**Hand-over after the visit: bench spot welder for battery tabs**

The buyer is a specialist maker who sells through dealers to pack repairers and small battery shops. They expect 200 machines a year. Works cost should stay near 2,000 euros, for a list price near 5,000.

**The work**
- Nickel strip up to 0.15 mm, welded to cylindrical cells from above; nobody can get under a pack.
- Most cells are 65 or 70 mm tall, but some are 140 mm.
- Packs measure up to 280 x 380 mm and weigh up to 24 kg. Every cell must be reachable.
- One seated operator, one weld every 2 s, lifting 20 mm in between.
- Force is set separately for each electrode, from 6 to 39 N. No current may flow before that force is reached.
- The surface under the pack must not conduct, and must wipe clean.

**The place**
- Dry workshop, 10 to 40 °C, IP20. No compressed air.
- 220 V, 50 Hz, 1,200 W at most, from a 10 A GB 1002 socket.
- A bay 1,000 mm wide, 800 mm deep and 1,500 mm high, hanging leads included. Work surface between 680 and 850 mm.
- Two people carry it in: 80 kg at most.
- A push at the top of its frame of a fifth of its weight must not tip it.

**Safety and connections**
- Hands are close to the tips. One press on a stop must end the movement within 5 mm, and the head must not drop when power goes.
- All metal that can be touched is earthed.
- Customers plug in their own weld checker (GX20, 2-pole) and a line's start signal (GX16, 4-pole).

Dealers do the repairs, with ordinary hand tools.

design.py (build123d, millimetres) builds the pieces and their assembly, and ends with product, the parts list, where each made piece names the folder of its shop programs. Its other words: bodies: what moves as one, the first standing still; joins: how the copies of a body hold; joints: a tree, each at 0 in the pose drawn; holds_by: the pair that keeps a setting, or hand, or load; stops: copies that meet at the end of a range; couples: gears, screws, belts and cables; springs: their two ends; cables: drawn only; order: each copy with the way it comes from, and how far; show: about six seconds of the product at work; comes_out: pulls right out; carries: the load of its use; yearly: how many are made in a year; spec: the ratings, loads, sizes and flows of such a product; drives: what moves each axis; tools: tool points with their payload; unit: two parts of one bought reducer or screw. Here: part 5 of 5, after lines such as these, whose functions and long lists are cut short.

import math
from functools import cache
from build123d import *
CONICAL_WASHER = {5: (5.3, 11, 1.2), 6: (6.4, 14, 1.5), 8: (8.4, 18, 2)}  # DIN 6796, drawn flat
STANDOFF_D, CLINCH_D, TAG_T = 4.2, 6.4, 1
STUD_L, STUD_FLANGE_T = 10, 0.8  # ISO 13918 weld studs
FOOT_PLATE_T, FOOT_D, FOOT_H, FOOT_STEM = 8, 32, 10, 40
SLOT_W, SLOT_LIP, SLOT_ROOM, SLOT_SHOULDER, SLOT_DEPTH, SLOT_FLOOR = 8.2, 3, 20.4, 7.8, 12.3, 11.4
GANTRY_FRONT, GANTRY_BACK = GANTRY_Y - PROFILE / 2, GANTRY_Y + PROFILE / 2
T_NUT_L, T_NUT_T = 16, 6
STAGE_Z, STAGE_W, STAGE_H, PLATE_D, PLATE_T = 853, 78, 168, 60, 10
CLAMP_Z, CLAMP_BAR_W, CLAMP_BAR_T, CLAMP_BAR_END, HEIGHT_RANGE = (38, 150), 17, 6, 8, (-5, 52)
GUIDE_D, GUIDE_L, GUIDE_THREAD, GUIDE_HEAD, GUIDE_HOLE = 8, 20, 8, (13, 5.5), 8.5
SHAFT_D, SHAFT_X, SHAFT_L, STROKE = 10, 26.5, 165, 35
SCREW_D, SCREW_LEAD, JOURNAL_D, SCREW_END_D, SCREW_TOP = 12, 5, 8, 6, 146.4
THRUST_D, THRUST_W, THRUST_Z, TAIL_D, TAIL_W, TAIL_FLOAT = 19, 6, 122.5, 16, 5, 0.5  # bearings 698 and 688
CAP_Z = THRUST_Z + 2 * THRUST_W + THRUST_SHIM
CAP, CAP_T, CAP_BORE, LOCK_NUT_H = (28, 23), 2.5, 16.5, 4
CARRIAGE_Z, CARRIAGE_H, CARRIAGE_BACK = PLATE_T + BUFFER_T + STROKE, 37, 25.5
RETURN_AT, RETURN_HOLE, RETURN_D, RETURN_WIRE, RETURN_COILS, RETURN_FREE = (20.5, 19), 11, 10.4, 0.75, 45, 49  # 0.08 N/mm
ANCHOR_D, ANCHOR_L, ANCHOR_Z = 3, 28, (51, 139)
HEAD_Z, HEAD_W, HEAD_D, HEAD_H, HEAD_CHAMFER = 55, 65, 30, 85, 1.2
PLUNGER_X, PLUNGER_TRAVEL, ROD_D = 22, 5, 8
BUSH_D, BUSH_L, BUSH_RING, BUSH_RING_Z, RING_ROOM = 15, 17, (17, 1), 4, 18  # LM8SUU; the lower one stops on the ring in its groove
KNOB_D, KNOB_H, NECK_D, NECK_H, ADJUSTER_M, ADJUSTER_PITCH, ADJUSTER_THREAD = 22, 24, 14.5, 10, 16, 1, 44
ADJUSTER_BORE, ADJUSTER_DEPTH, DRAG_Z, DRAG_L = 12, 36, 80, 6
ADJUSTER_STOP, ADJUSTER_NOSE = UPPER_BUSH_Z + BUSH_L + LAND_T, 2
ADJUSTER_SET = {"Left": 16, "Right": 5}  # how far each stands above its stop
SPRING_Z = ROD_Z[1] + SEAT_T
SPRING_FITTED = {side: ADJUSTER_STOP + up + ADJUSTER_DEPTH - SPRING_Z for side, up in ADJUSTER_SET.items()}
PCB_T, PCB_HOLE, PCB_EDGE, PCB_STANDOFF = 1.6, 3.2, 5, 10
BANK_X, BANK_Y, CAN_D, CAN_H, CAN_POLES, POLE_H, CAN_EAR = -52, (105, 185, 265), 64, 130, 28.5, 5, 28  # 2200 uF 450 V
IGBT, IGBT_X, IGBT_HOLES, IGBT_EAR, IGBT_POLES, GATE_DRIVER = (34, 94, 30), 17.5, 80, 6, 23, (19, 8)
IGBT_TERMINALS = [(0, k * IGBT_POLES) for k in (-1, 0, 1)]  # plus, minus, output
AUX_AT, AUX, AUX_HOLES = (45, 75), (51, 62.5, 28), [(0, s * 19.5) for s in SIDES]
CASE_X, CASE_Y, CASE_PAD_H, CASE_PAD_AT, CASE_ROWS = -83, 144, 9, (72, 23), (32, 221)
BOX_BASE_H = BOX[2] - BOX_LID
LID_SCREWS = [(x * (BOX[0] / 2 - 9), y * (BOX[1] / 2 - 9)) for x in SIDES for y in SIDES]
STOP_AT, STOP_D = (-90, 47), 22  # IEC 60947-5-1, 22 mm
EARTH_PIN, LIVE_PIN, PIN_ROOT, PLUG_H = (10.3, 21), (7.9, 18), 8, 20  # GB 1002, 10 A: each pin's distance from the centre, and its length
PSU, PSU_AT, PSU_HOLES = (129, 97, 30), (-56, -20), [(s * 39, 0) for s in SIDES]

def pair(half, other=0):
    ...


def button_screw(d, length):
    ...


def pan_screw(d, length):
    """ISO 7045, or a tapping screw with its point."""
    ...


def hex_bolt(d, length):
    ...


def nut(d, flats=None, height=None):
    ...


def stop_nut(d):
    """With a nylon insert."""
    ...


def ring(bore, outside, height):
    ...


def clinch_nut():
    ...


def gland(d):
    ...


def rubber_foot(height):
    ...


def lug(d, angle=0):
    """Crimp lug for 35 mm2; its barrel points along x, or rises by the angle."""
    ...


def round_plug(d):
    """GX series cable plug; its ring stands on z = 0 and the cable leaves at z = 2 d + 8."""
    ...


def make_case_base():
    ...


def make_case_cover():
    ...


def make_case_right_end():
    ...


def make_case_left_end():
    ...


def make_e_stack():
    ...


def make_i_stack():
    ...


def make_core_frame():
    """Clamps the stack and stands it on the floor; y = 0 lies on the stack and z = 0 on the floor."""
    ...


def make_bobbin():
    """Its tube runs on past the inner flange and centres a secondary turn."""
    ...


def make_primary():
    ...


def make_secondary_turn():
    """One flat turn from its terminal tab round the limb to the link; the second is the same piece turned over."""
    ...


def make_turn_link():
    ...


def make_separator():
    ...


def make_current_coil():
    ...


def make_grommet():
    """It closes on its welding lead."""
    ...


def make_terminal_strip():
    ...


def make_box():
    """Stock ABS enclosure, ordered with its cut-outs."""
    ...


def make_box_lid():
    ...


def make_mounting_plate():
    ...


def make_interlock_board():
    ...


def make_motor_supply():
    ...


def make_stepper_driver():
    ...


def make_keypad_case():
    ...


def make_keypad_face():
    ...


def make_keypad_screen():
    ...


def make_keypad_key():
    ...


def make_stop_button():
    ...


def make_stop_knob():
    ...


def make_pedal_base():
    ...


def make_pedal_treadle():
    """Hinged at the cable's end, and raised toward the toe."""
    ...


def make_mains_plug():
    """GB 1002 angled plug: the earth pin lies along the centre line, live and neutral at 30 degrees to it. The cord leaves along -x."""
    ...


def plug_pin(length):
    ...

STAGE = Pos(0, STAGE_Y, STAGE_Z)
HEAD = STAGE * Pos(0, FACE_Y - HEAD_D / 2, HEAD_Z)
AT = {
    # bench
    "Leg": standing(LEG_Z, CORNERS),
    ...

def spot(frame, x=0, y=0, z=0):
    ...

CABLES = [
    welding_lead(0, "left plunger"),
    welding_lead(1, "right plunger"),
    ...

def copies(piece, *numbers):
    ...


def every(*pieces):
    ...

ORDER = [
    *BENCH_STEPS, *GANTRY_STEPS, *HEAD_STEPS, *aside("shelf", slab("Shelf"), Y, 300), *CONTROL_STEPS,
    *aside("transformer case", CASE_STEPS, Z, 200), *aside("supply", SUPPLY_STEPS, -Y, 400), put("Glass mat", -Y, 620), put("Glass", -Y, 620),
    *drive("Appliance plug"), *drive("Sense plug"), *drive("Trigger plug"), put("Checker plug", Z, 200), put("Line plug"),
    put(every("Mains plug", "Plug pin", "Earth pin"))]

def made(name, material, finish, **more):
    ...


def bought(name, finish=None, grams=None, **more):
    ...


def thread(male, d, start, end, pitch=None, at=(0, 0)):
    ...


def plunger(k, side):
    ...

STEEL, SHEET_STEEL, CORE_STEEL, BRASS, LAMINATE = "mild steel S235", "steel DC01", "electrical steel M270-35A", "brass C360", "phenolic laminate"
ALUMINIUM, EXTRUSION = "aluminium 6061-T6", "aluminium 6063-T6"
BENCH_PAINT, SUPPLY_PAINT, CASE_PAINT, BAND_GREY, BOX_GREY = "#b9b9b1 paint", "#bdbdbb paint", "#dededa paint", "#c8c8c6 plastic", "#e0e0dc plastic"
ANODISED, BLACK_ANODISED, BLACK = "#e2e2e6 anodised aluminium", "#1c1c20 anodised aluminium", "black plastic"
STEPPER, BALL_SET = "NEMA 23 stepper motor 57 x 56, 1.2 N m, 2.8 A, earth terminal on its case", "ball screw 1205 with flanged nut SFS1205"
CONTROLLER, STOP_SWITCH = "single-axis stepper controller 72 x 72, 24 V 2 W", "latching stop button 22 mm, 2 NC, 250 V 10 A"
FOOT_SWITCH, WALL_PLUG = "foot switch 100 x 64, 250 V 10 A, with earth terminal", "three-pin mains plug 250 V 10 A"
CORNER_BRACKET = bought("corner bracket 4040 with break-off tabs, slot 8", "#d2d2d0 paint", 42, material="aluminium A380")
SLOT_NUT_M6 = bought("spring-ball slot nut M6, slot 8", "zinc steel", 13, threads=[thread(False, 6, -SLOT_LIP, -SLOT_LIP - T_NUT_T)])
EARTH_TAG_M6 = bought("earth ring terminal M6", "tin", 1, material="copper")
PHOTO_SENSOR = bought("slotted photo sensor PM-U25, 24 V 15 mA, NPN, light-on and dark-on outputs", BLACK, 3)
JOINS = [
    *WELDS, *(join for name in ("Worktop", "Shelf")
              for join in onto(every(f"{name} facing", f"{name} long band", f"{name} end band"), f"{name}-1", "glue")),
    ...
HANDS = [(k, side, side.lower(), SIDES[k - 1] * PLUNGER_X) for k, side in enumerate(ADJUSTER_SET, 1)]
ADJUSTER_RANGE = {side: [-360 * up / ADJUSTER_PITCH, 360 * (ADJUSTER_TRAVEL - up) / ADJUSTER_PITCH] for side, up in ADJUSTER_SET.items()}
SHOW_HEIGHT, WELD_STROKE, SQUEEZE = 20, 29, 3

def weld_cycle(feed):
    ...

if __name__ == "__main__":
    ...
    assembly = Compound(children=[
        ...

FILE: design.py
        *[at * make_case_base() for at in AT["Case base"]],  # Case base
        *[at * make_case_cover() for at in AT["Case cover"]],  # Case cover
        *[at * make_case_right_end() for at in AT["Case right end"]],  # Case right end
        *[at * make_case_left_end() for at in AT["Case left end"]],  # Case left end
        *[at * pan_screw(3.9, 9.5) for at in AT["Case base screw"]],  # Case base screw
        *[at * pan_screw(3.9, 9.5) for at in AT["Case cover screw"]],  # Case cover screw
        *[at * rubber_foot(CASE_PAD_H) for at in AT["Case foot"]],  # Case foot
        *[at * make_e_stack() for at in AT["E stack"]],  # E stack
        *[at * make_i_stack() for at in AT["I stack"]],  # I stack
        *[at * make_core_frame() for at in AT["Core frame"]],  # Core frame
        *[at * hex_bolt(6, 100) for at in AT["Core bolt"]],  # Core bolt
        *[at * nut(6) for at in AT["Core nut"]],  # Core nut
        *[at * ring(6.4, 14, TAG_T) for at in AT["Core earth tag"]],  # Core earth tag
        *[at * clinch_nut() for at in AT["Core foot nut"]],  # Core foot nut
        *[at * button_screw(5, 8) for at in AT["Core foot screw"]],  # Core foot screw
        *[at * make_bobbin() for at in AT["Bobbin"]],  # Bobbin
        *[at * make_primary() for at in AT["Primary"]],  # Primary
        *[at * make_secondary_turn() for at in AT["Secondary turn"]],  # Secondary turn
        *[at * make_separator() for at in AT["Separator"]],  # Separator
        *[at * make_turn_link() for at in AT["Turn link"]],  # Turn link
        *[at * lug(8) for at in AT["Transformer lug"]],  # Transformer lug
        *[at * hex_bolt(8, 25) for at in AT["Link bolt"]],  # Link bolt
        *[at * hex_bolt(8, 20) for at in AT["Terminal bolt"]],  # Terminal bolt
        *[at * ring(*CONICAL_WASHER[8]) for at in AT["Terminal washer"]],  # Terminal washer
        *[at * nut(8) for at in AT["Terminal nut"]],  # Terminal nut
        *[at * make_grommet() for at in AT["Grommet"]],  # Grommet
        *[at * make_current_coil() for at in AT["Current coil"]],  # Current coil
        *[at * pan_screw(3, 10) for at in AT["Current coil screw"]],  # Current coil screw
        *[at * stop_nut(3) for at in AT["Current coil nut"]],  # Current coil nut
        *[at * make_terminal_strip() for at in AT["Terminal strip"]],  # Terminal strip
        *[at * pan_screw(3, 12) for at in AT["Terminal strip screw"]],  # Terminal strip screw
        *[at * stop_nut(3) for at in AT["Terminal strip nut"]],  # Terminal strip nut
        *[at * gland(16) for at in AT["Large gland"]],  # Large gland
        *[at * nut(16, 22, 4) for at in AT["Large gland nut"]],  # Large gland nut
        *[at * gland(12) for at in AT["Small gland"]],  # Small gland
        *[at * nut(12, 17, 4) for at in AT["Small gland nut"]],  # Small gland nut
        *[at * round_plug(20) for at in AT["Checker plug"]],  # Checker plug
        *[at * make_box() for at in AT["Control box"]],  # Control box
        *[at * pan_screw(3.9, 19) for at in AT["Box screw"]],  # Box screw
        *[at * gland(20) for at in AT["Lead gland"]],  # Lead gland
        *[at * nut(20, 26, 4) for at in AT["Lead gland nut"]],  # Lead gland nut
        *[at * make_terminal_strip() for at in AT["Mains strip"]],  # Mains strip
        *[at * pan_screw(2.9, 9.5) for at in AT["Mains strip screw"]],  # Mains strip screw
        *[at * make_box_lid() for at in AT["Box lid"]],  # Box lid
        *[at * pan_screw(4, 16) for at in AT["Lid screw"]],  # Lid screw
        *[at * make_mounting_plate() for at in AT["Mounting plate"]],  # Mounting plate
        *[at * pan_screw(3.9, 9.5) for at in AT["Mounting plate screw"]],  # Mounting plate screw
        *[at * make_motor_supply() for at in AT["Motor supply"]],  # Motor supply
        *[at * pan_screw(3, 5) for at in AT["Motor supply screw"]],  # Motor supply screw
        *[at * make_stepper_driver() for at in AT["Stepper driver"]],  # Stepper driver
        *[at * pan_screw(2.9, 9.5) for at in AT["Driver screw"]],  # Driver screw
        *[at * make_interlock_board() for at in AT["Interlock board"]],  # Interlock board
        *[at * ring(3, STANDOFF_D, PCB_STANDOFF) for at in AT["Interlock standoff"]],  # Interlock standoff
        *[at * pan_screw(3, 6) for at in AT["Interlock screw"]],  # Interlock screw
        *[at * make_keypad_case() for at in AT["Keypad case"]],  # Keypad case
        *[at * make_keypad_face() for at in AT["Keypad face"]],  # Keypad face
        *[at * make_keypad_screen() for at in AT["Keypad screen"]],  # Keypad screen
        *[at * make_keypad_key() for at in AT["Keypad key"]],  # Keypad key
        *[at * make_stop_button() for at in AT["Stop button"]],  # Stop button
        *[at * make_stop_knob() for at in AT["Stop knob"]],  # Stop knob
        *[at * ring(STOP_D + 0.3, 27.5, TAG_T) for at in AT["Stop earth tag"]],  # Stop earth tag
        *[at * nut(STOP_D, 25, 3) for at in AT["Stop button nut"]],  # Stop button nut
        *[at * make_pedal_base() for at in AT["Pedal"]],  # Pedal base
        *[at * make_pedal_treadle() for at in AT["Pedal"]],  # Pedal treadle
        *[at * make_mains_plug() for at in AT["Mains plug"]],  # Mains plug
        *[at * plug_pin(LIVE_PIN[1]) for at in AT["Plug pin"]],  # Plug pin
        *[at * plug_pin(EARTH_PIN[1]) for at in AT["Earth pin"]],  # Earth pin
        *[at * round_plug(16) for at in AT["Line plug"]],  # Line plug
    ])


product = {
    "name": "Gantry spot welder for battery tabs",
    "yearly": 200,
    "pieces": {
        # bench
        "Leg": made("Leg", STEEL, BENCH_PAINT),
        "Long rail": made("Long rail", STEEL, BENCH_PAINT),
        "Side tube": made("Side tube", STEEL, BENCH_PAINT),
        "Cross stretcher": made("Cross stretcher", STEEL, BENCH_PAINT),
        "Cradle post": made("Cradle post", STEEL, BENCH_PAINT),
        "Cradle rail": made("Cradle rail", STEEL, BENCH_PAINT),
        "Foot plate": made("Foot plate", STEEL, BENCH_PAINT),
        "Rear foot plate": made("Rear foot plate", STEEL, BENCH_PAINT),
        "Gantry lug": made("Gantry lug", STEEL, BENCH_PAINT),
        "Levelling foot": bought("levelling foot M8 x 40, pad 32", "zinc steel", 45, threads=[thread(True, 8, FOOT_H, FOOT_H + FOOT_STEM)]),
        "Foot nut": bought("ISO4032 M8"),
        "Earth stud": bought("weld stud ISO 13918 M6 x 10", "zinc steel", 2.3, material=STEEL, threads=[thread(True, 6, STUD_FLANGE_T, STUD_L)]),
        "Bench earth tag": EARTH_TAG_M6,
        "Earth stud nut": bought("ISO7040 M6"),
        "Worktop": made("Worktop", "MDF", "MDF"),
        "Worktop facing": made("Worktop facing", LAMINATE, "#3f948e plastic"),
        "Worktop long band": made("Worktop long band", "PVC", BAND_GREY),
        "Worktop end band": made("Worktop end band", "PVC", BAND_GREY),
        "Worktop screw": bought("TAPPING 4.8x16"),
        "Glass mat": made("Glass mat", "rubber NBR", "#3f948e rubber"),
        "Glass": bought("toughened glass 630 x 596 x 6, ground edges", "clear", 5630, material="glass"),
        # gantry
        "Front post": made("Front post", EXTRUSION, ANODISED),
        "Rear post": made("Rear post", EXTRUSION, ANODISED),
        "Top beam": made("Top beam", EXTRUSION, ANODISED),
        "Rear beam": made("Rear beam", EXTRUSION, ANODISED),
        "Side rail": made("Side rail", EXTRUSION, ANODISED),
        "Centre rail": made("Centre rail", EXTRUSION, ANODISED),
        "Hanger": made("Hanger", EXTRUSION, ANODISED),
        "Bracket": CORNER_BRACKET,
        "Foot bracket": CORNER_BRACKET,
        "Bracket nut": bought("spring-ball slot nut M8, slot 8", "zinc steel", 12, threads=[thread(False, 8, -SLOT_LIP, -SLOT_LIP - T_NUT_T)]),
        "Bracket screw": bought("ISO4762 M8x16", "nickel"),
        "Foot bolt": bought("ISO4762 M8x45", "nickel"),
        "Foot bolt washer": bought("ISO7089 M8"),
        "Foot bolt nut": bought("ISO4032 M8"),
        "Post strip": made("Post strip", "PVC", BLACK, flexible=True),
        "Beam strip": made("Beam strip", "PVC", BLACK, flexible=True),
        "Rail strip": made("Rail strip", "PVC", BLACK, flexible=True),
        "End cap": bought("end cap 4040", BLACK, 6, material="PA6"),
        "Shelf": made("Shelf", "MDF", "MDF"),
        "Shelf facing": made("Shelf facing", LAMINATE, "#3f948e plastic"),
        "Shelf long band": made("Shelf long band", "PVC", BAND_GREY),
        "Shelf end band": made("Shelf end band", "PVC", BAND_GREY),
        "Shelf nut": SLOT_NUT_M6,
        "Shelf screw": bought("ISO7380 M6x30", "nickel"),
        "Box bolt": bought("ISO7380 M6x35"),
        "Box bolt washer": bought("ISO7089 M6"),
        "Gantry earth nut": SLOT_NUT_M6,
        "Contact washer": bought("toothed contact washer NF E 25-511 M6", "zinc steel", 1.3),
        "Gantry earth tag": EARTH_TAG_M6,
        "Gantry earth screw": bought("ISO7380 M6x12"),
        "Clip nut": SLOT_NUT_M6,
        "Welding lead clip": bought("rubber-lined cable P-clip DIN 3016 10 x 15", "stainless steel", 8, material="stainless steel 304"),
        "Clip screw": bought("ISO7380 M6x12"),
        # stage
        "Stop nut": SLOT_NUT_M6,
        "Stop screw": bought("ISO4026 M6x10"),
        "Clamp bar": made("Clamp bar", STEEL, "zinc steel"),
        "Clamp washer": bought("ISO7089 M6"),
        "Clamp screw": bought("ISO4017 M6x20"),
        "Drag spring": made("Drag spring", "spring steel", "steel"),
        "Guide screw": bought("shoulder screw 8 x 20, M6", "blackened steel", 14, threads=[thread(True, 6, -GUIDE_L, -GUIDE_L - GUIDE_THREAD)]),
        "Slot pin": bought("ISO2338 8x12"),
        "Back plate": made("Back plate", ALUMINIUM, ANODISED),
        "Bottom plate": made("Bottom plate", ALUMINIUM, BLACK_ANODISED),
        "Bearing block": made("Bearing block", ALUMINIUM, BLACK_ANODISED),
        "Motor plate": made("Motor plate", ALUMINIUM, BLACK_ANODISED),
        "Plate screw": bought("ISO4762 M4x16"),
        "Plate dowel": bought("ISO2338 4x16"),
        "Guide shaft": bought("hardened linear shaft 10 h6 x 165", "chrome", 102, material="hardened shaft steel"),
        "Shaft screw": bought("ISO4026 M4x6"),
        "Buffer": made("Buffer", "rubber NBR", "black rubber"),
        "Tail bearing outer": bought("BEARING 688"),
        "Tail bearing inner": bought("BEARING 688"),
        "Thrust bearing outer": bought("BEARING 698"),
        "Thrust bearing inner": bought("BEARING 698"),
        "Bearing cap": made("Bearing cap", STEEL, "zinc steel"),
        "Thrust shim": bought("shim ring DIN 988 13 x 19 x 0.2", "steel", 0.2),
        "Cap screw": bought("ISO4762 M3x8"),
        "Lock nut": bought("ISO4035 M8x1"),
        "Coupling": bought("slit clamp coupling 19 x 25, relieved, bores 6 and 6.35", "aluminium", 15),
        "Motor stator": bought(STEPPER, "black paint", 520),
        "Motor rotor": bought(STEPPER, "steel", 180),
        "Motor screw": bought("ISO4762 M4x12"),
        "Ball screw": bought(BALL_SET, "steel", 105, threads=[thread(True, 8, CAP_Z - 1, CAP_Z + LOCK_NUT_H + 0.1, 1)]),
        "Ball nut": bought(BALL_SET, "steel", 120),
        "Ball nut screw": bought("ISO4762 M4x16"),
        "Carriage": made("Carriage", ALUMINIUM, BLACK_ANODISED),
        "Carriage bush": bought("linear ball bearing LM10UU 10 x 19 x 29", "steel", 30),
        "Bush spacer": bought("aluminium spacer 16 x 18 x 15", "aluminium", 2.2),
        "Return spring": made("Return spring", "spring steel", "steel"),
        "Anchor pin": bought("ISO2338 3x28"),
        "Sensor block": made("Sensor block", ALUMINIUM, BLACK_ANODISED),
        "Sensor block screw": bought("ISO4762 M3x16"),
        "Home sensor": PHOTO_SENSOR,
        "Home sensor screw": bought("ISO4762 M3x12"),
        "Flag spacer": bought("spacer 3.2 x 6 x 7", "aluminium", 0.4),
        "Home flag": made("Home flag", "stainless steel 304", "stainless steel"),
        "Flag screw": bought("ISO4762 M3x16"),
        # The two force springs are one spring, drawn at two lengths
        "Head body": made("Head body", ALUMINIUM, ANODISED, threads=[thread(False, ADJUSTER_M, HEAD_H, ADJUSTER_STOP + ADJUSTER_NOSE, ADJUSTER_PITCH, at)
                for at in pair(PLUNGER_X)]),
        "Head screw": bought("ISO4762 M4x16"),
        "Plunger bush": bought("linear ball bearing LM8SUU 8 x 15 x 17", "steel", 11),
        "Ringed bush": bought("linear ball bearing LM8SUU 8 x 15 x 17 with retaining ring", "steel", 11.4),
        "Plunger rod": made("Plunger rod", "bearing steel 100Cr6", "steel"),
        "Collar": made("Collar", BRASS, "brass"),
        "Collar pin": bought("hardened dowel pin ISO 8734 3 x 24", "steel", 1.3, material="hardened shaft steel"),
        "Collar screw": bought("ISO4026 M4x8"),
        "Spring seat": made("Spring seat", BRASS, "brass"),
        "Left force spring": made("Left force spring", "spring steel", "steel"),
        "Right force spring": made("Right force spring", "spring steel", "steel"),
        "Force adjuster": made("Force adjuster", "stainless steel 303", "stainless steel",
                               threads=[thread(True, ADJUSTER_M, ADJUSTER_NOSE, ADJUSTER_THREAD, ADJUSTER_PITCH)]),
        "Drag screw": bought("nylon-tipped set screw M4 x 6", "blackened steel", 0.4, threads=[thread(True, 4, 0, -DRAG_L)]),
        "Lead bush": bought("rubber strain-relief bush 5 x 7 x 8", "black rubber", 0.2, material="rubber"),
        "Force sensor": PHOTO_SENSOR,
        "Force sensor screw": bought("ISO4762 M3x10"),
        "Lead clip": bought("nylon cable P-clip 5 x 8", BLACK, 0.3, material="PA6"),
        "Lead clip screw": bought("ISO7045 M3x6"),
        "Head earth washer": bought("toothed lock washer DIN 6798 M4", "zinc steel", 0.14),
        "Head earth tag": bought("earth ring terminal M4", "tin", 0.4, material="copper"),
        "Head earth screw": bought("ISO7045 M4x8"),
        "Head cover": made("Head cover", SHEET_STEEL, "#26242c paint"),
        "Head cover screw": bought("ISO7380 M5x10", "nickel"),
        "Holder guide": made("Holder guide", LAMINATE, BLACK),
        "Guide dowel": bought("ISO2338 3x12"),
        "Holder guide screw": bought("ISO4762 M4x16"),
        "Rod cup": made("Rod cup", "free-cutting steel 11SMnPb30", "blackened steel"),

        "Insulating bush": made("Insulating bush", LAMINATE, "#6f8466 plastic"),
        "Insulating washer": made("Insulating washer", LAMINATE, "#6f8466 plastic"),
        "Holder washer": bought("large washer ISO 7093 M6", "zinc steel", 2.8),
        "Holder spring washer": bought("conical spring washer DIN 6796 M6", "zinc steel", 1.4),
        "Holder nut": bought("ISO7040 M6"),
        "Left holder": made("Left holder", BRASS, "nickel"),
        "Right holder": made("Right holder", BRASS, "nickel"),
        "Pole leaf": made("Pole leaf", LAMINATE, "#6f8466 plastic"),
        "Jaw screw": bought("ISO4762 M4x16", "nickel"),
        "Electrode": made("Electrode", "copper", "copper"),
        "Head lug": bought("cable lug 35 mm2 M5, angled 30 degrees", "tin", 12, material="copper"),
        "Lug washer": bought("conical spring washer DIN 6796 M5", "zinc steel", 0.7),
        "Lug screw": bought("ISO4762 M5x12", "nickel"),
        # supply
        "Supply base": made("Supply base", SHEET_STEEL, SUPPLY_PAINT),
        "Supply cover": made("Supply cover", SHEET_STEEL, SUPPLY_PAINT),
        "Supply front": made("Supply front", SHEET_STEEL, SUPPLY_PAINT),
        "Supply back": made("Supply back", SHEET_STEEL, SUPPLY_PAINT),
        "Supply base screw": bought("TAPPING 3.9x9.5"),
        "Supply cover screw": bought("TAPPING 3.9x9.5"),
        "Supply foot": bought("FOOT 20x6"),
        "Bezel": made("Bezel", "ABS", "#eceef4 plastic"),
        "Bezel screw": bought("TAPPING 2.9x9.5"),
        "Overlay": made("Overlay", "PET", "#9a9a9c plastic"),
        "Screen mask": made("Screen mask", "acrylic", BLACK),
        "Screen": bought("serial LCD module 5.7 inch, 5 V 2 W", "#22262a plastic", 230),
        "Screen standoff": bought("STANDOFF M3x8"),
        "Screen screw": bought("ISO7045 M3x6"),
        "Key board": made("Key board", "FR4", "green plastic"),
        "Key standoff": bought("STANDOFF M3x12"),
        "Key board screw": bought("ISO7045 M3x6"),
        "Key": bought("tact switch 12 x 12 with grey cap 20 x 15", "#b4b4b6 plastic", 3),
        "Reset key": bought("tact switch 12 x 12 with blue cap 20 x 15", "#2a6fd0 plastic", 3),
        "Weld key": bought("tact switch 12 x 12 with grey window cap 20 x 15", "#b4b4b6 plastic", 3),
        "Light pipe": bought("panel light pipe 3 x 10.5", "#2c302c plastic", 0.1, material="PC"),
        "Rocker": bought("SWITCH rocker", BLACK),
        "Charger board": made("Charger board", "FR4", "green plastic"),
        "Processor board": made("Processor board", "FR4", "green plastic"),
        "Board standoff": bought("STANDOFF M3x10"),
        "Board screw": bought("ISO7045 M3x6"),
        "Capacitor": bought("screw-terminal electrolytic capacitor 2200 uF 450 V, 64 x 130", "#1c2f66 plastic", 480,
                            threads=[thread(False, 5, CAN_H + POLE_H, CAN_H + POLE_H - 10, at=at) for at in pair(CAN_POLES / 2)]),
        "Capacitor clamp": bought("capacitor ring clip 64", "zinc steel", 30),
        "Floor screw": bought("ISO7045 M3x10"),
        "Floor nut": bought("ISO10511 M3"),
        "Bus bar": made("Bus bar", "copper", "copper"),
        "Bus bar screw": bought("ISO4762 M5x10"),
        "Bank fuse": bought("semiconductor fuse BS 88, aR 100 A, 500 V DC", "#e8e4da plastic", 30),
        "Fuse screw": bought("ISO4762 M5x10"),
        "Fuse nut": bought("ISO4032 M5"),
        "Heat sink": made("Heat sink", EXTRUSION, "aluminium"),
        "IGBT": bought("IGBT half bridge 600 V 150 A, 34 mm, with isolated plug-on gate driver 12 V", "#e4e0d4 plastic", 180,
                       threads=[thread(False, 5, IGBT[2], IGBT[2] - 11, at=at) for at in IGBT_TERMINALS]),
        "IGBT screw": bought("ISO4762 M5x16"),
        "Snubber": bought("IGBT snubber film capacitor 2 uF 700 V, blades 23 apart", "#d8d4c4 plastic", 40),
        "Pole screw": bought("ISO4762 M5x10"),
        "Bleed resistor": bought("aluminium-housed resistor 1 kohm 50 W with a thermal switch, NC, 120 C, 250 V 10 A", "gold", 40),
        "Auxiliary supply": bought("enclosed power supply 230 V to 12 V 15 W", "aluminium", 130,
                                   threads=[thread(False, 3, 0, 4, at=at) for at in AUX_HOLES]),
        "Auxiliary supply screw": bought("ISO7045 M3x5"),
        "Fan": bought("fan 80 x 25, 12 V 1.5 W", BLACK, 80, material="PBT-GF30"),
        "Fan screw": bought("TAPPING 4.8x16"),
        "Mains inlet": bought("IEC C14 inlet with line filter 250 V 6 A", "stainless steel", 45),
        "Inlet screw": bought("TAPPING 2.9x9.5"),
        "Appliance plug": bought("IEC C13 cord connector 250 V 10 A", BLACK, 30, material="PVC"),
        "Power block": bought("covered barrier terminal block, 2-way, 600 V 100 A", BLACK, 120),
        "Power block screw": bought("ISO7045 M4x16"),
        "Power block nut": bought("ISO4032 M4"),
        **{f"{name} {piece}": entry for name, poles in (("Sense", 2), ("Trigger", 5)) for piece, entry in (
            ("socket", bought(f"keyed panel socket GX12, {poles}-pole", "nickel", 12, threads=[thread(True, 12, 0, -8, 1), thread(True, 12, 2, 8, 1)])),
            ("socket nut", bought("panel nut M12 x 1", "nickel", 2, threads=[thread(False, 12, 0, 3, 1)])),
            ("plug", bought(f"keyed cable plug GX12, {poles}-pole", "nickel", 24, threads=[thread(False, 12, 0, 6, 1)])))},
        "Earth screw": bought("ISO7045 M4x10"),
        "Panel stud": bought("weld stud ISO 13918 M4 x 10", "steel", 1, material=STEEL, threads=[thread(True, 4, STUD_FLANGE_T, STUD_L)]),
        "Earth washer": bought("toothed lock washer DIN 6798 M4", "zinc steel", 0.14),
        "Earth tag": bought("earth ring terminal M4", "tin", 0.4, material="copper"),
        "Earth nut": bought("ISO4032 M4"),
        # transformer
        "Case base": made("Case base", SHEET_STEEL, CASE_PAINT),
        "Case cover": made("Case cover", SHEET_STEEL, CASE_PAINT),
        "Case right end": made("Case right end", SHEET_STEEL, CASE_PAINT),
        "Case left end": made("Case left end", SHEET_STEEL, CASE_PAINT),
        "Case base screw": bought("TAPPING 3.9x9.5"),
        "Case cover screw": bought("TAPPING 3.9x9.5"),
        "Case foot": bought("FOOT 20x9"),
        "E stack": bought("stack of E laminations EI 150, 80 thick", "blackened steel", 6600, material=CORE_STEEL),
        "I stack": bought("stack of I laminations EI 150, 80 thick", "blackened steel", 2170, material=CORE_STEEL),
        "Core frame": made("Core frame", SHEET_STEEL, "zinc steel"),
        "Core bolt": bought("ISO4017 M6x100"),
        "Core nut": bought("ISO4032 M6"),
        "Core earth tag": EARTH_TAG_M6,
        "Core foot nut": bought("CLINCH M5"),
        "Core foot screw": bought("ISO7380 M5x8"),
        "Bobbin": bought("half bobbin for EI 150, stack 80", "white plastic", 65, material="PA6-GF30"),
        "Primary": bought("enamelled copper wire 2.5, 38 turns", "copper", 530, material="copper"),
        "Secondary turn": made("Secondary turn", "copper", "copper"),
        "Separator": made("Separator", LAMINATE, "#6f8466 plastic"),
        "Turn link": made("Turn link", "copper", "copper"),
        "Transformer lug": bought("cable lug 35 mm2 M8", "tin", 14, material="copper"),
        "Link bolt": bought("ISO4017 M8x25"),
        "Terminal bolt": bought("ISO4017 M8x20"),
        "Terminal washer": bought("conical spring washer DIN 6796 M8", "zinc steel", 3.1),
        "Terminal nut": bought("ISO4032 M8"),
        "Grommet": bought("rubber grommet for a hole of 18, bore 10", "black rubber", 1.8, material="rubber"),
        "Current coil": bought("Rogowski current coil 5 kA, bore 16", BLACK, 25),
        "Current coil screw": bought("ISO7045 M3x10"),
        "Current coil nut": bought("ISO10511 M3"),
        "Terminal strip": bought("5-way terminal strip 450 V 20 A", "#d8d2c0 plastic", 30),
        "Terminal strip screw": bought("ISO7045 M3x12"),
        "Terminal strip nut": bought("ISO10511 M3"),
        "Large gland": bought("GLAND M16", BLACK),
        "Large gland nut": bought("gland lock nut M16 x 1.5", BLACK, 1.5, threads=[thread(False, 16, 0, 4, 1.5)]),
        "Small gland": bought("GLAND M12", BLACK),
        "Small gland nut": bought("gland lock nut M12 x 1.5", BLACK, 1, threads=[thread(False, 12, 0, 4, 1.5)]),
        "Checker plug": bought("keyed cable plug GX20, 2-pole", "chrome", 40),
        "Control box": bought("ABS enclosure 320 x 240 x 110, base", BOX_GREY, 570, material="ABS V0",
                              threads=[thread(False, 4, BOX_BASE_H, BOX_BASE_H - 14, at=at) for at in LID_SCREWS]),
        "Box screw": bought("TAPPING 3.9x19"),
        "Lead gland": bought("cable gland M20 x 1.5 with a five-hole seal", BLACK, 9, material="PA6", threads=[thread(True, 20, 0, -8, 1.5)]),
        "Lead gland nut": bought("gland lock nut M20 x 1.5", BLACK, 2, threads=[thread(False, 20, 0, 4, 1.5)]),
        "Mains strip": bought("5-way terminal strip 450 V 20 A with fuse 6.3 A", "#d8d2c0 plastic", 35),
        "Mains strip screw": bought("TAPPING 2.9x9.5"),
        "Box lid": bought("ABS enclosure 320 x 240 x 110, lid", BOX_GREY, 300, material="ABS V0"),
        "Lid screw": bought("ISO7045 M4x16"),
        "Mounting plate": made("Mounting plate", "galvanised steel DX51D", "zinc steel"),
        "Mounting plate screw": bought("TAPPING 3.9x9.5"),
        "Motor supply": bought("enclosed power supply 230 V to 24 V 4.5 A 108 W", "aluminium", 340,
                               threads=[thread(False, 3, 0, 4, at=at) for at in PSU_HOLES]),
        "Motor supply screw": bought("ISO7045 M3x5"),
        "Stepper driver": bought("two-phase stepper driver 20 to 50 V, 4.2 A peak, with 24 V step and direction inputs", "black paint", 230),
        "Driver screw": bought("TAPPING 2.9x9.5"),
        "Interlock board": made("Interlock board", "FR4", "green plastic"),
        "Interlock standoff": bought("STANDOFF M3x10"),
        "Interlock screw": bought("ISO7045 M3x6"),
        "Keypad case": bought(CONTROLLER, BLACK, 110, material="ABS"),
        "Keypad face": bought(CONTROLLER, "#2a86c8 plastic", 2),
        "Keypad screen": bought(CONTROLLER, "#2c2c30 plastic", 0.9),
        "Keypad key": bought(CONTROLLER, "white plastic", 0.1),
        "Stop button": bought(STOP_SWITCH, "chrome", 40, threads=[thread(True, STOP_D, 0, -12, 1)]),
        "Stop knob": bought(STOP_SWITCH, BLACK, 4),
        "Stop earth tag": bought("earth ring tag for a 22 mm button", "tin", 1.7, material="brass"),
        "Stop button nut": bought("panel nut M22 x 1", "nickel", 4, threads=[thread(False, STOP_D, 0, 3, 1)]),
        "Pedal base": bought(FOOT_SWITCH, "black paint", 110),
        "Pedal treadle": bought(FOOT_SWITCH, "black paint", 90),
        "Mains plug": bought(WALL_PLUG, "white plastic", 35, material="PVC"),
        "Plug pin": bought(WALL_PLUG, "nickel", 1.8),
        "Earth pin": bought(WALL_PLUG, "nickel", 2),
        "Line plug": bought("keyed cable plug GX16, 4-pole", "nickel", 25),
    },
    "bodies": {
        "frame": [],
        "stage": every("Clamp bar", "Clamp washer", "Clamp screw", "Drag spring", "Guide screw", "Slot pin", "Back plate", "Bottom plate",
                       "Bearing block", "Motor plate", "Thrust shim", "Plate screw", "Plate dowel", "Guide shaft", "Shaft screw", "Buffer",
                       "Bearing cap", "Cap screw", "Motor screw", "Return spring", "Sensor block", "Sensor block screw", "Home sensor",
                       "Home sensor screw")
        + ["Motor stator-1", "Tail bearing outer-1", *copies("Thrust bearing outer", 1, 2), "Anchor pin-2"],
        "feed screw": ["Ball screw-1", "Coupling-1", "Lock nut-1", "Motor rotor-1", "Tail bearing inner-1", *copies("Thrust bearing inner", 1, 2)],
        "carriage": every("Carriage", "Carriage bush", "Ball nut", "Ball nut screw", "Flag spacer", "Home flag", "Flag screw", "Head body",
                          "Head screw", "Bush spacer", "Plunger bush", "Ringed bush", "Force sensor", "Force sensor screw", "Holder guide",
                          "Guide dowel", "Holder guide screw", "Drag screw", "Lead bush", "Lead clip", "Lead clip screw",
                          "Head earth washer", "Head earth tag", "Head earth screw", "Head cover",
                          "Head cover screw") + ["Anchor pin-1"],
        **{f"{hand} plunger": plunger(k, side) for k, side, hand, _ in HANDS},
        **{f"{hand} adjuster": [f"Force adjuster-{k}"] for k, _, hand, _ in HANDS},
    },
    "joins": JOINS,
    "joints": [
        # Clamped by two hexagon bolts, which a spanner reaches from the sides; with both slack, the drag springs keep the stage where it is.
        # With the feed, the tips reach 34 to 161 over the glass.
        # Cells over 100 high don't pass under the hanger: their packs go in 120 deep.
        {"name": "height", "type": "slide", "on": "frame", "moves": "stage", "at": [0, GANTRY_FRONT, STAGE_Z + STAGE_H / 2], "axis": [0, 0, 1],
         "range": HEIGHT_RANGE, "holds_by": ["Back plate-1", "Hanger-1"]},
        {"name": "feed", "type": "slide", "on": "stage", "moves": "carriage", "at": spot(STAGE, z=CARRIAGE_Z + CARRIAGE_H / 2), "axis": [0, 0, 1],
         "range": [-STROKE, STROKE]},
        {"name": "feed screw", "type": "hinge", "on": "stage", "moves": "feed screw", "at": spot(STAGE, z=THRUST_Z), "axis": [0, 0, 1]},
        *({"name": f"{hand} plunger", "type": "slide", "on": "carriage", "moves": f"{hand} plunger", "at": spot(HEAD, x, 0, BUSH_L),
           "axis": [0, 0, 1], "range": [0, PLUNGER_TRAVEL]} for _, _, hand, x in HANDS),
        # 40 N at the firing point on its stop, and 5 N after 25 turns, with 6 threads still in; beyond that it is unloaded, and comes out
        *({"name": f"{hand} adjuster", "type": "screw", "on": "carriage", "moves": f"{hand} adjuster", "at": spot(HEAD, x, 0, HEAD_H),
           "axis": [0, 0, 1], "pitch": ADJUSTER_PITCH,
           "range": ADJUSTER_RANGE[side], "comes_out": True, "holds_by": [f"Drag screw-{k}", f"Force adjuster-{k}"]} for k, side, hand, x in HANDS),
    ],
    "stops": [
        *({"joint": "height", "at": end, "between": ["Clamp bar-1", nut]} for end, nut in zip(HEIGHT_RANGE, copies("Stop nut", 1, 3))),
        {"joint": "feed", "at": -STROKE, "between": ["Carriage-1", "Buffer-1"]},
        {"joint": "feed", "at": STROKE, "between": ["Carriage-1", "Buffer-3"]},
        *({"joint": f"{hand} plunger", "at": end, "between": [f"Collar-{k}", "Head body-1"]} for k, _, hand, _ in HANDS
          for end in (0, PLUNGER_TRAVEL)),
        *({"joint": f"{hand} adjuster", "at": ADJUSTER_RANGE[side][0], "between": [f"Force adjuster-{k}", "Head body-1"]}
          for k, side, hand, _ in HANDS),
    ],
    "couples": [{"follows": "feed screw", "drive": "feed", "ratio": -360 / SCREW_LEAD, "between": ["Ball screw-1", "Ball nut-1"], "unit": True}],
    # With the driver set to 1.4 A the motor gives 0.3 N m at 960 rpm and 0.55 at rest: on a lead of 5, 340 and 620 N.
    # Without power, the return spring (0.9 to 6.5 N) leaves at most 21 N of head and leads: 0.015 N m against the motor's detent of 0.04.
    "drives": [{"joint": "feed", "by": ["Motor stator-1", "Motor rotor-1"], "rated": 300, "peak": 600, "speed": 80, "brake": False}],
    "tools": [{"on": f"Electrode-{k}", "at": place.position, "payload_kg": 4} for k, place in enumerate(AT["Electrode"], 1)],
    "springs": [
        {"copy": "Return spring-1", "from": ["stage", spot(STAGE, *RETURN_AT, ANCHOR_Z[1] - ANCHOR_D / 2)],
         "to": ["carriage", spot(STAGE, *RETURN_AT, ANCHOR_Z[0] + ANCHOR_D / 2)]},
        *({"copy": f"{side} force spring-1", "from": [f"{hand} plunger", spot(HEAD, x, 0, SPRING_Z)],
           "to": [f"{hand} adjuster", spot(HEAD, x, 0, SPRING_Z + SPRING_FITTED[side])]} for _, side, hand, x in HANDS),
    ],
    "cables": CABLES,
    "order": ORDER,
    "show": [
        {"move": {"height": SHOW_HEIGHT, "feed": STROKE - 2}, "seconds": 1},
        {"move": {"left adjuster": -360 * (ADJUSTER_SET["Left"] - ADJUSTER_SET["Right"])}, "seconds": 0.8},
        *weld_cycle(-WELD_STROKE), {"move": {"feed": 0}, "seconds": 0.5}, *weld_cycle(-WELD_STROKE),
        {"move": {"feed": 0, "height": 0, "left adjuster": 0}, "seconds": 1},
    ],
    "carries": [{"on": ["Glass-1"], "newtons": 240}],  # a pack of 500 cells
    "spec": {"grams": 65000, "volts": 220, "ip": 20, "watts": 1200,
             "loads": [{"on": f"Electrode-{k}", "newtons": 39, "way": [0, 0, 1], "at": place.position}
                       for k, place in enumerate(AT["Electrode"], 1)]},
}
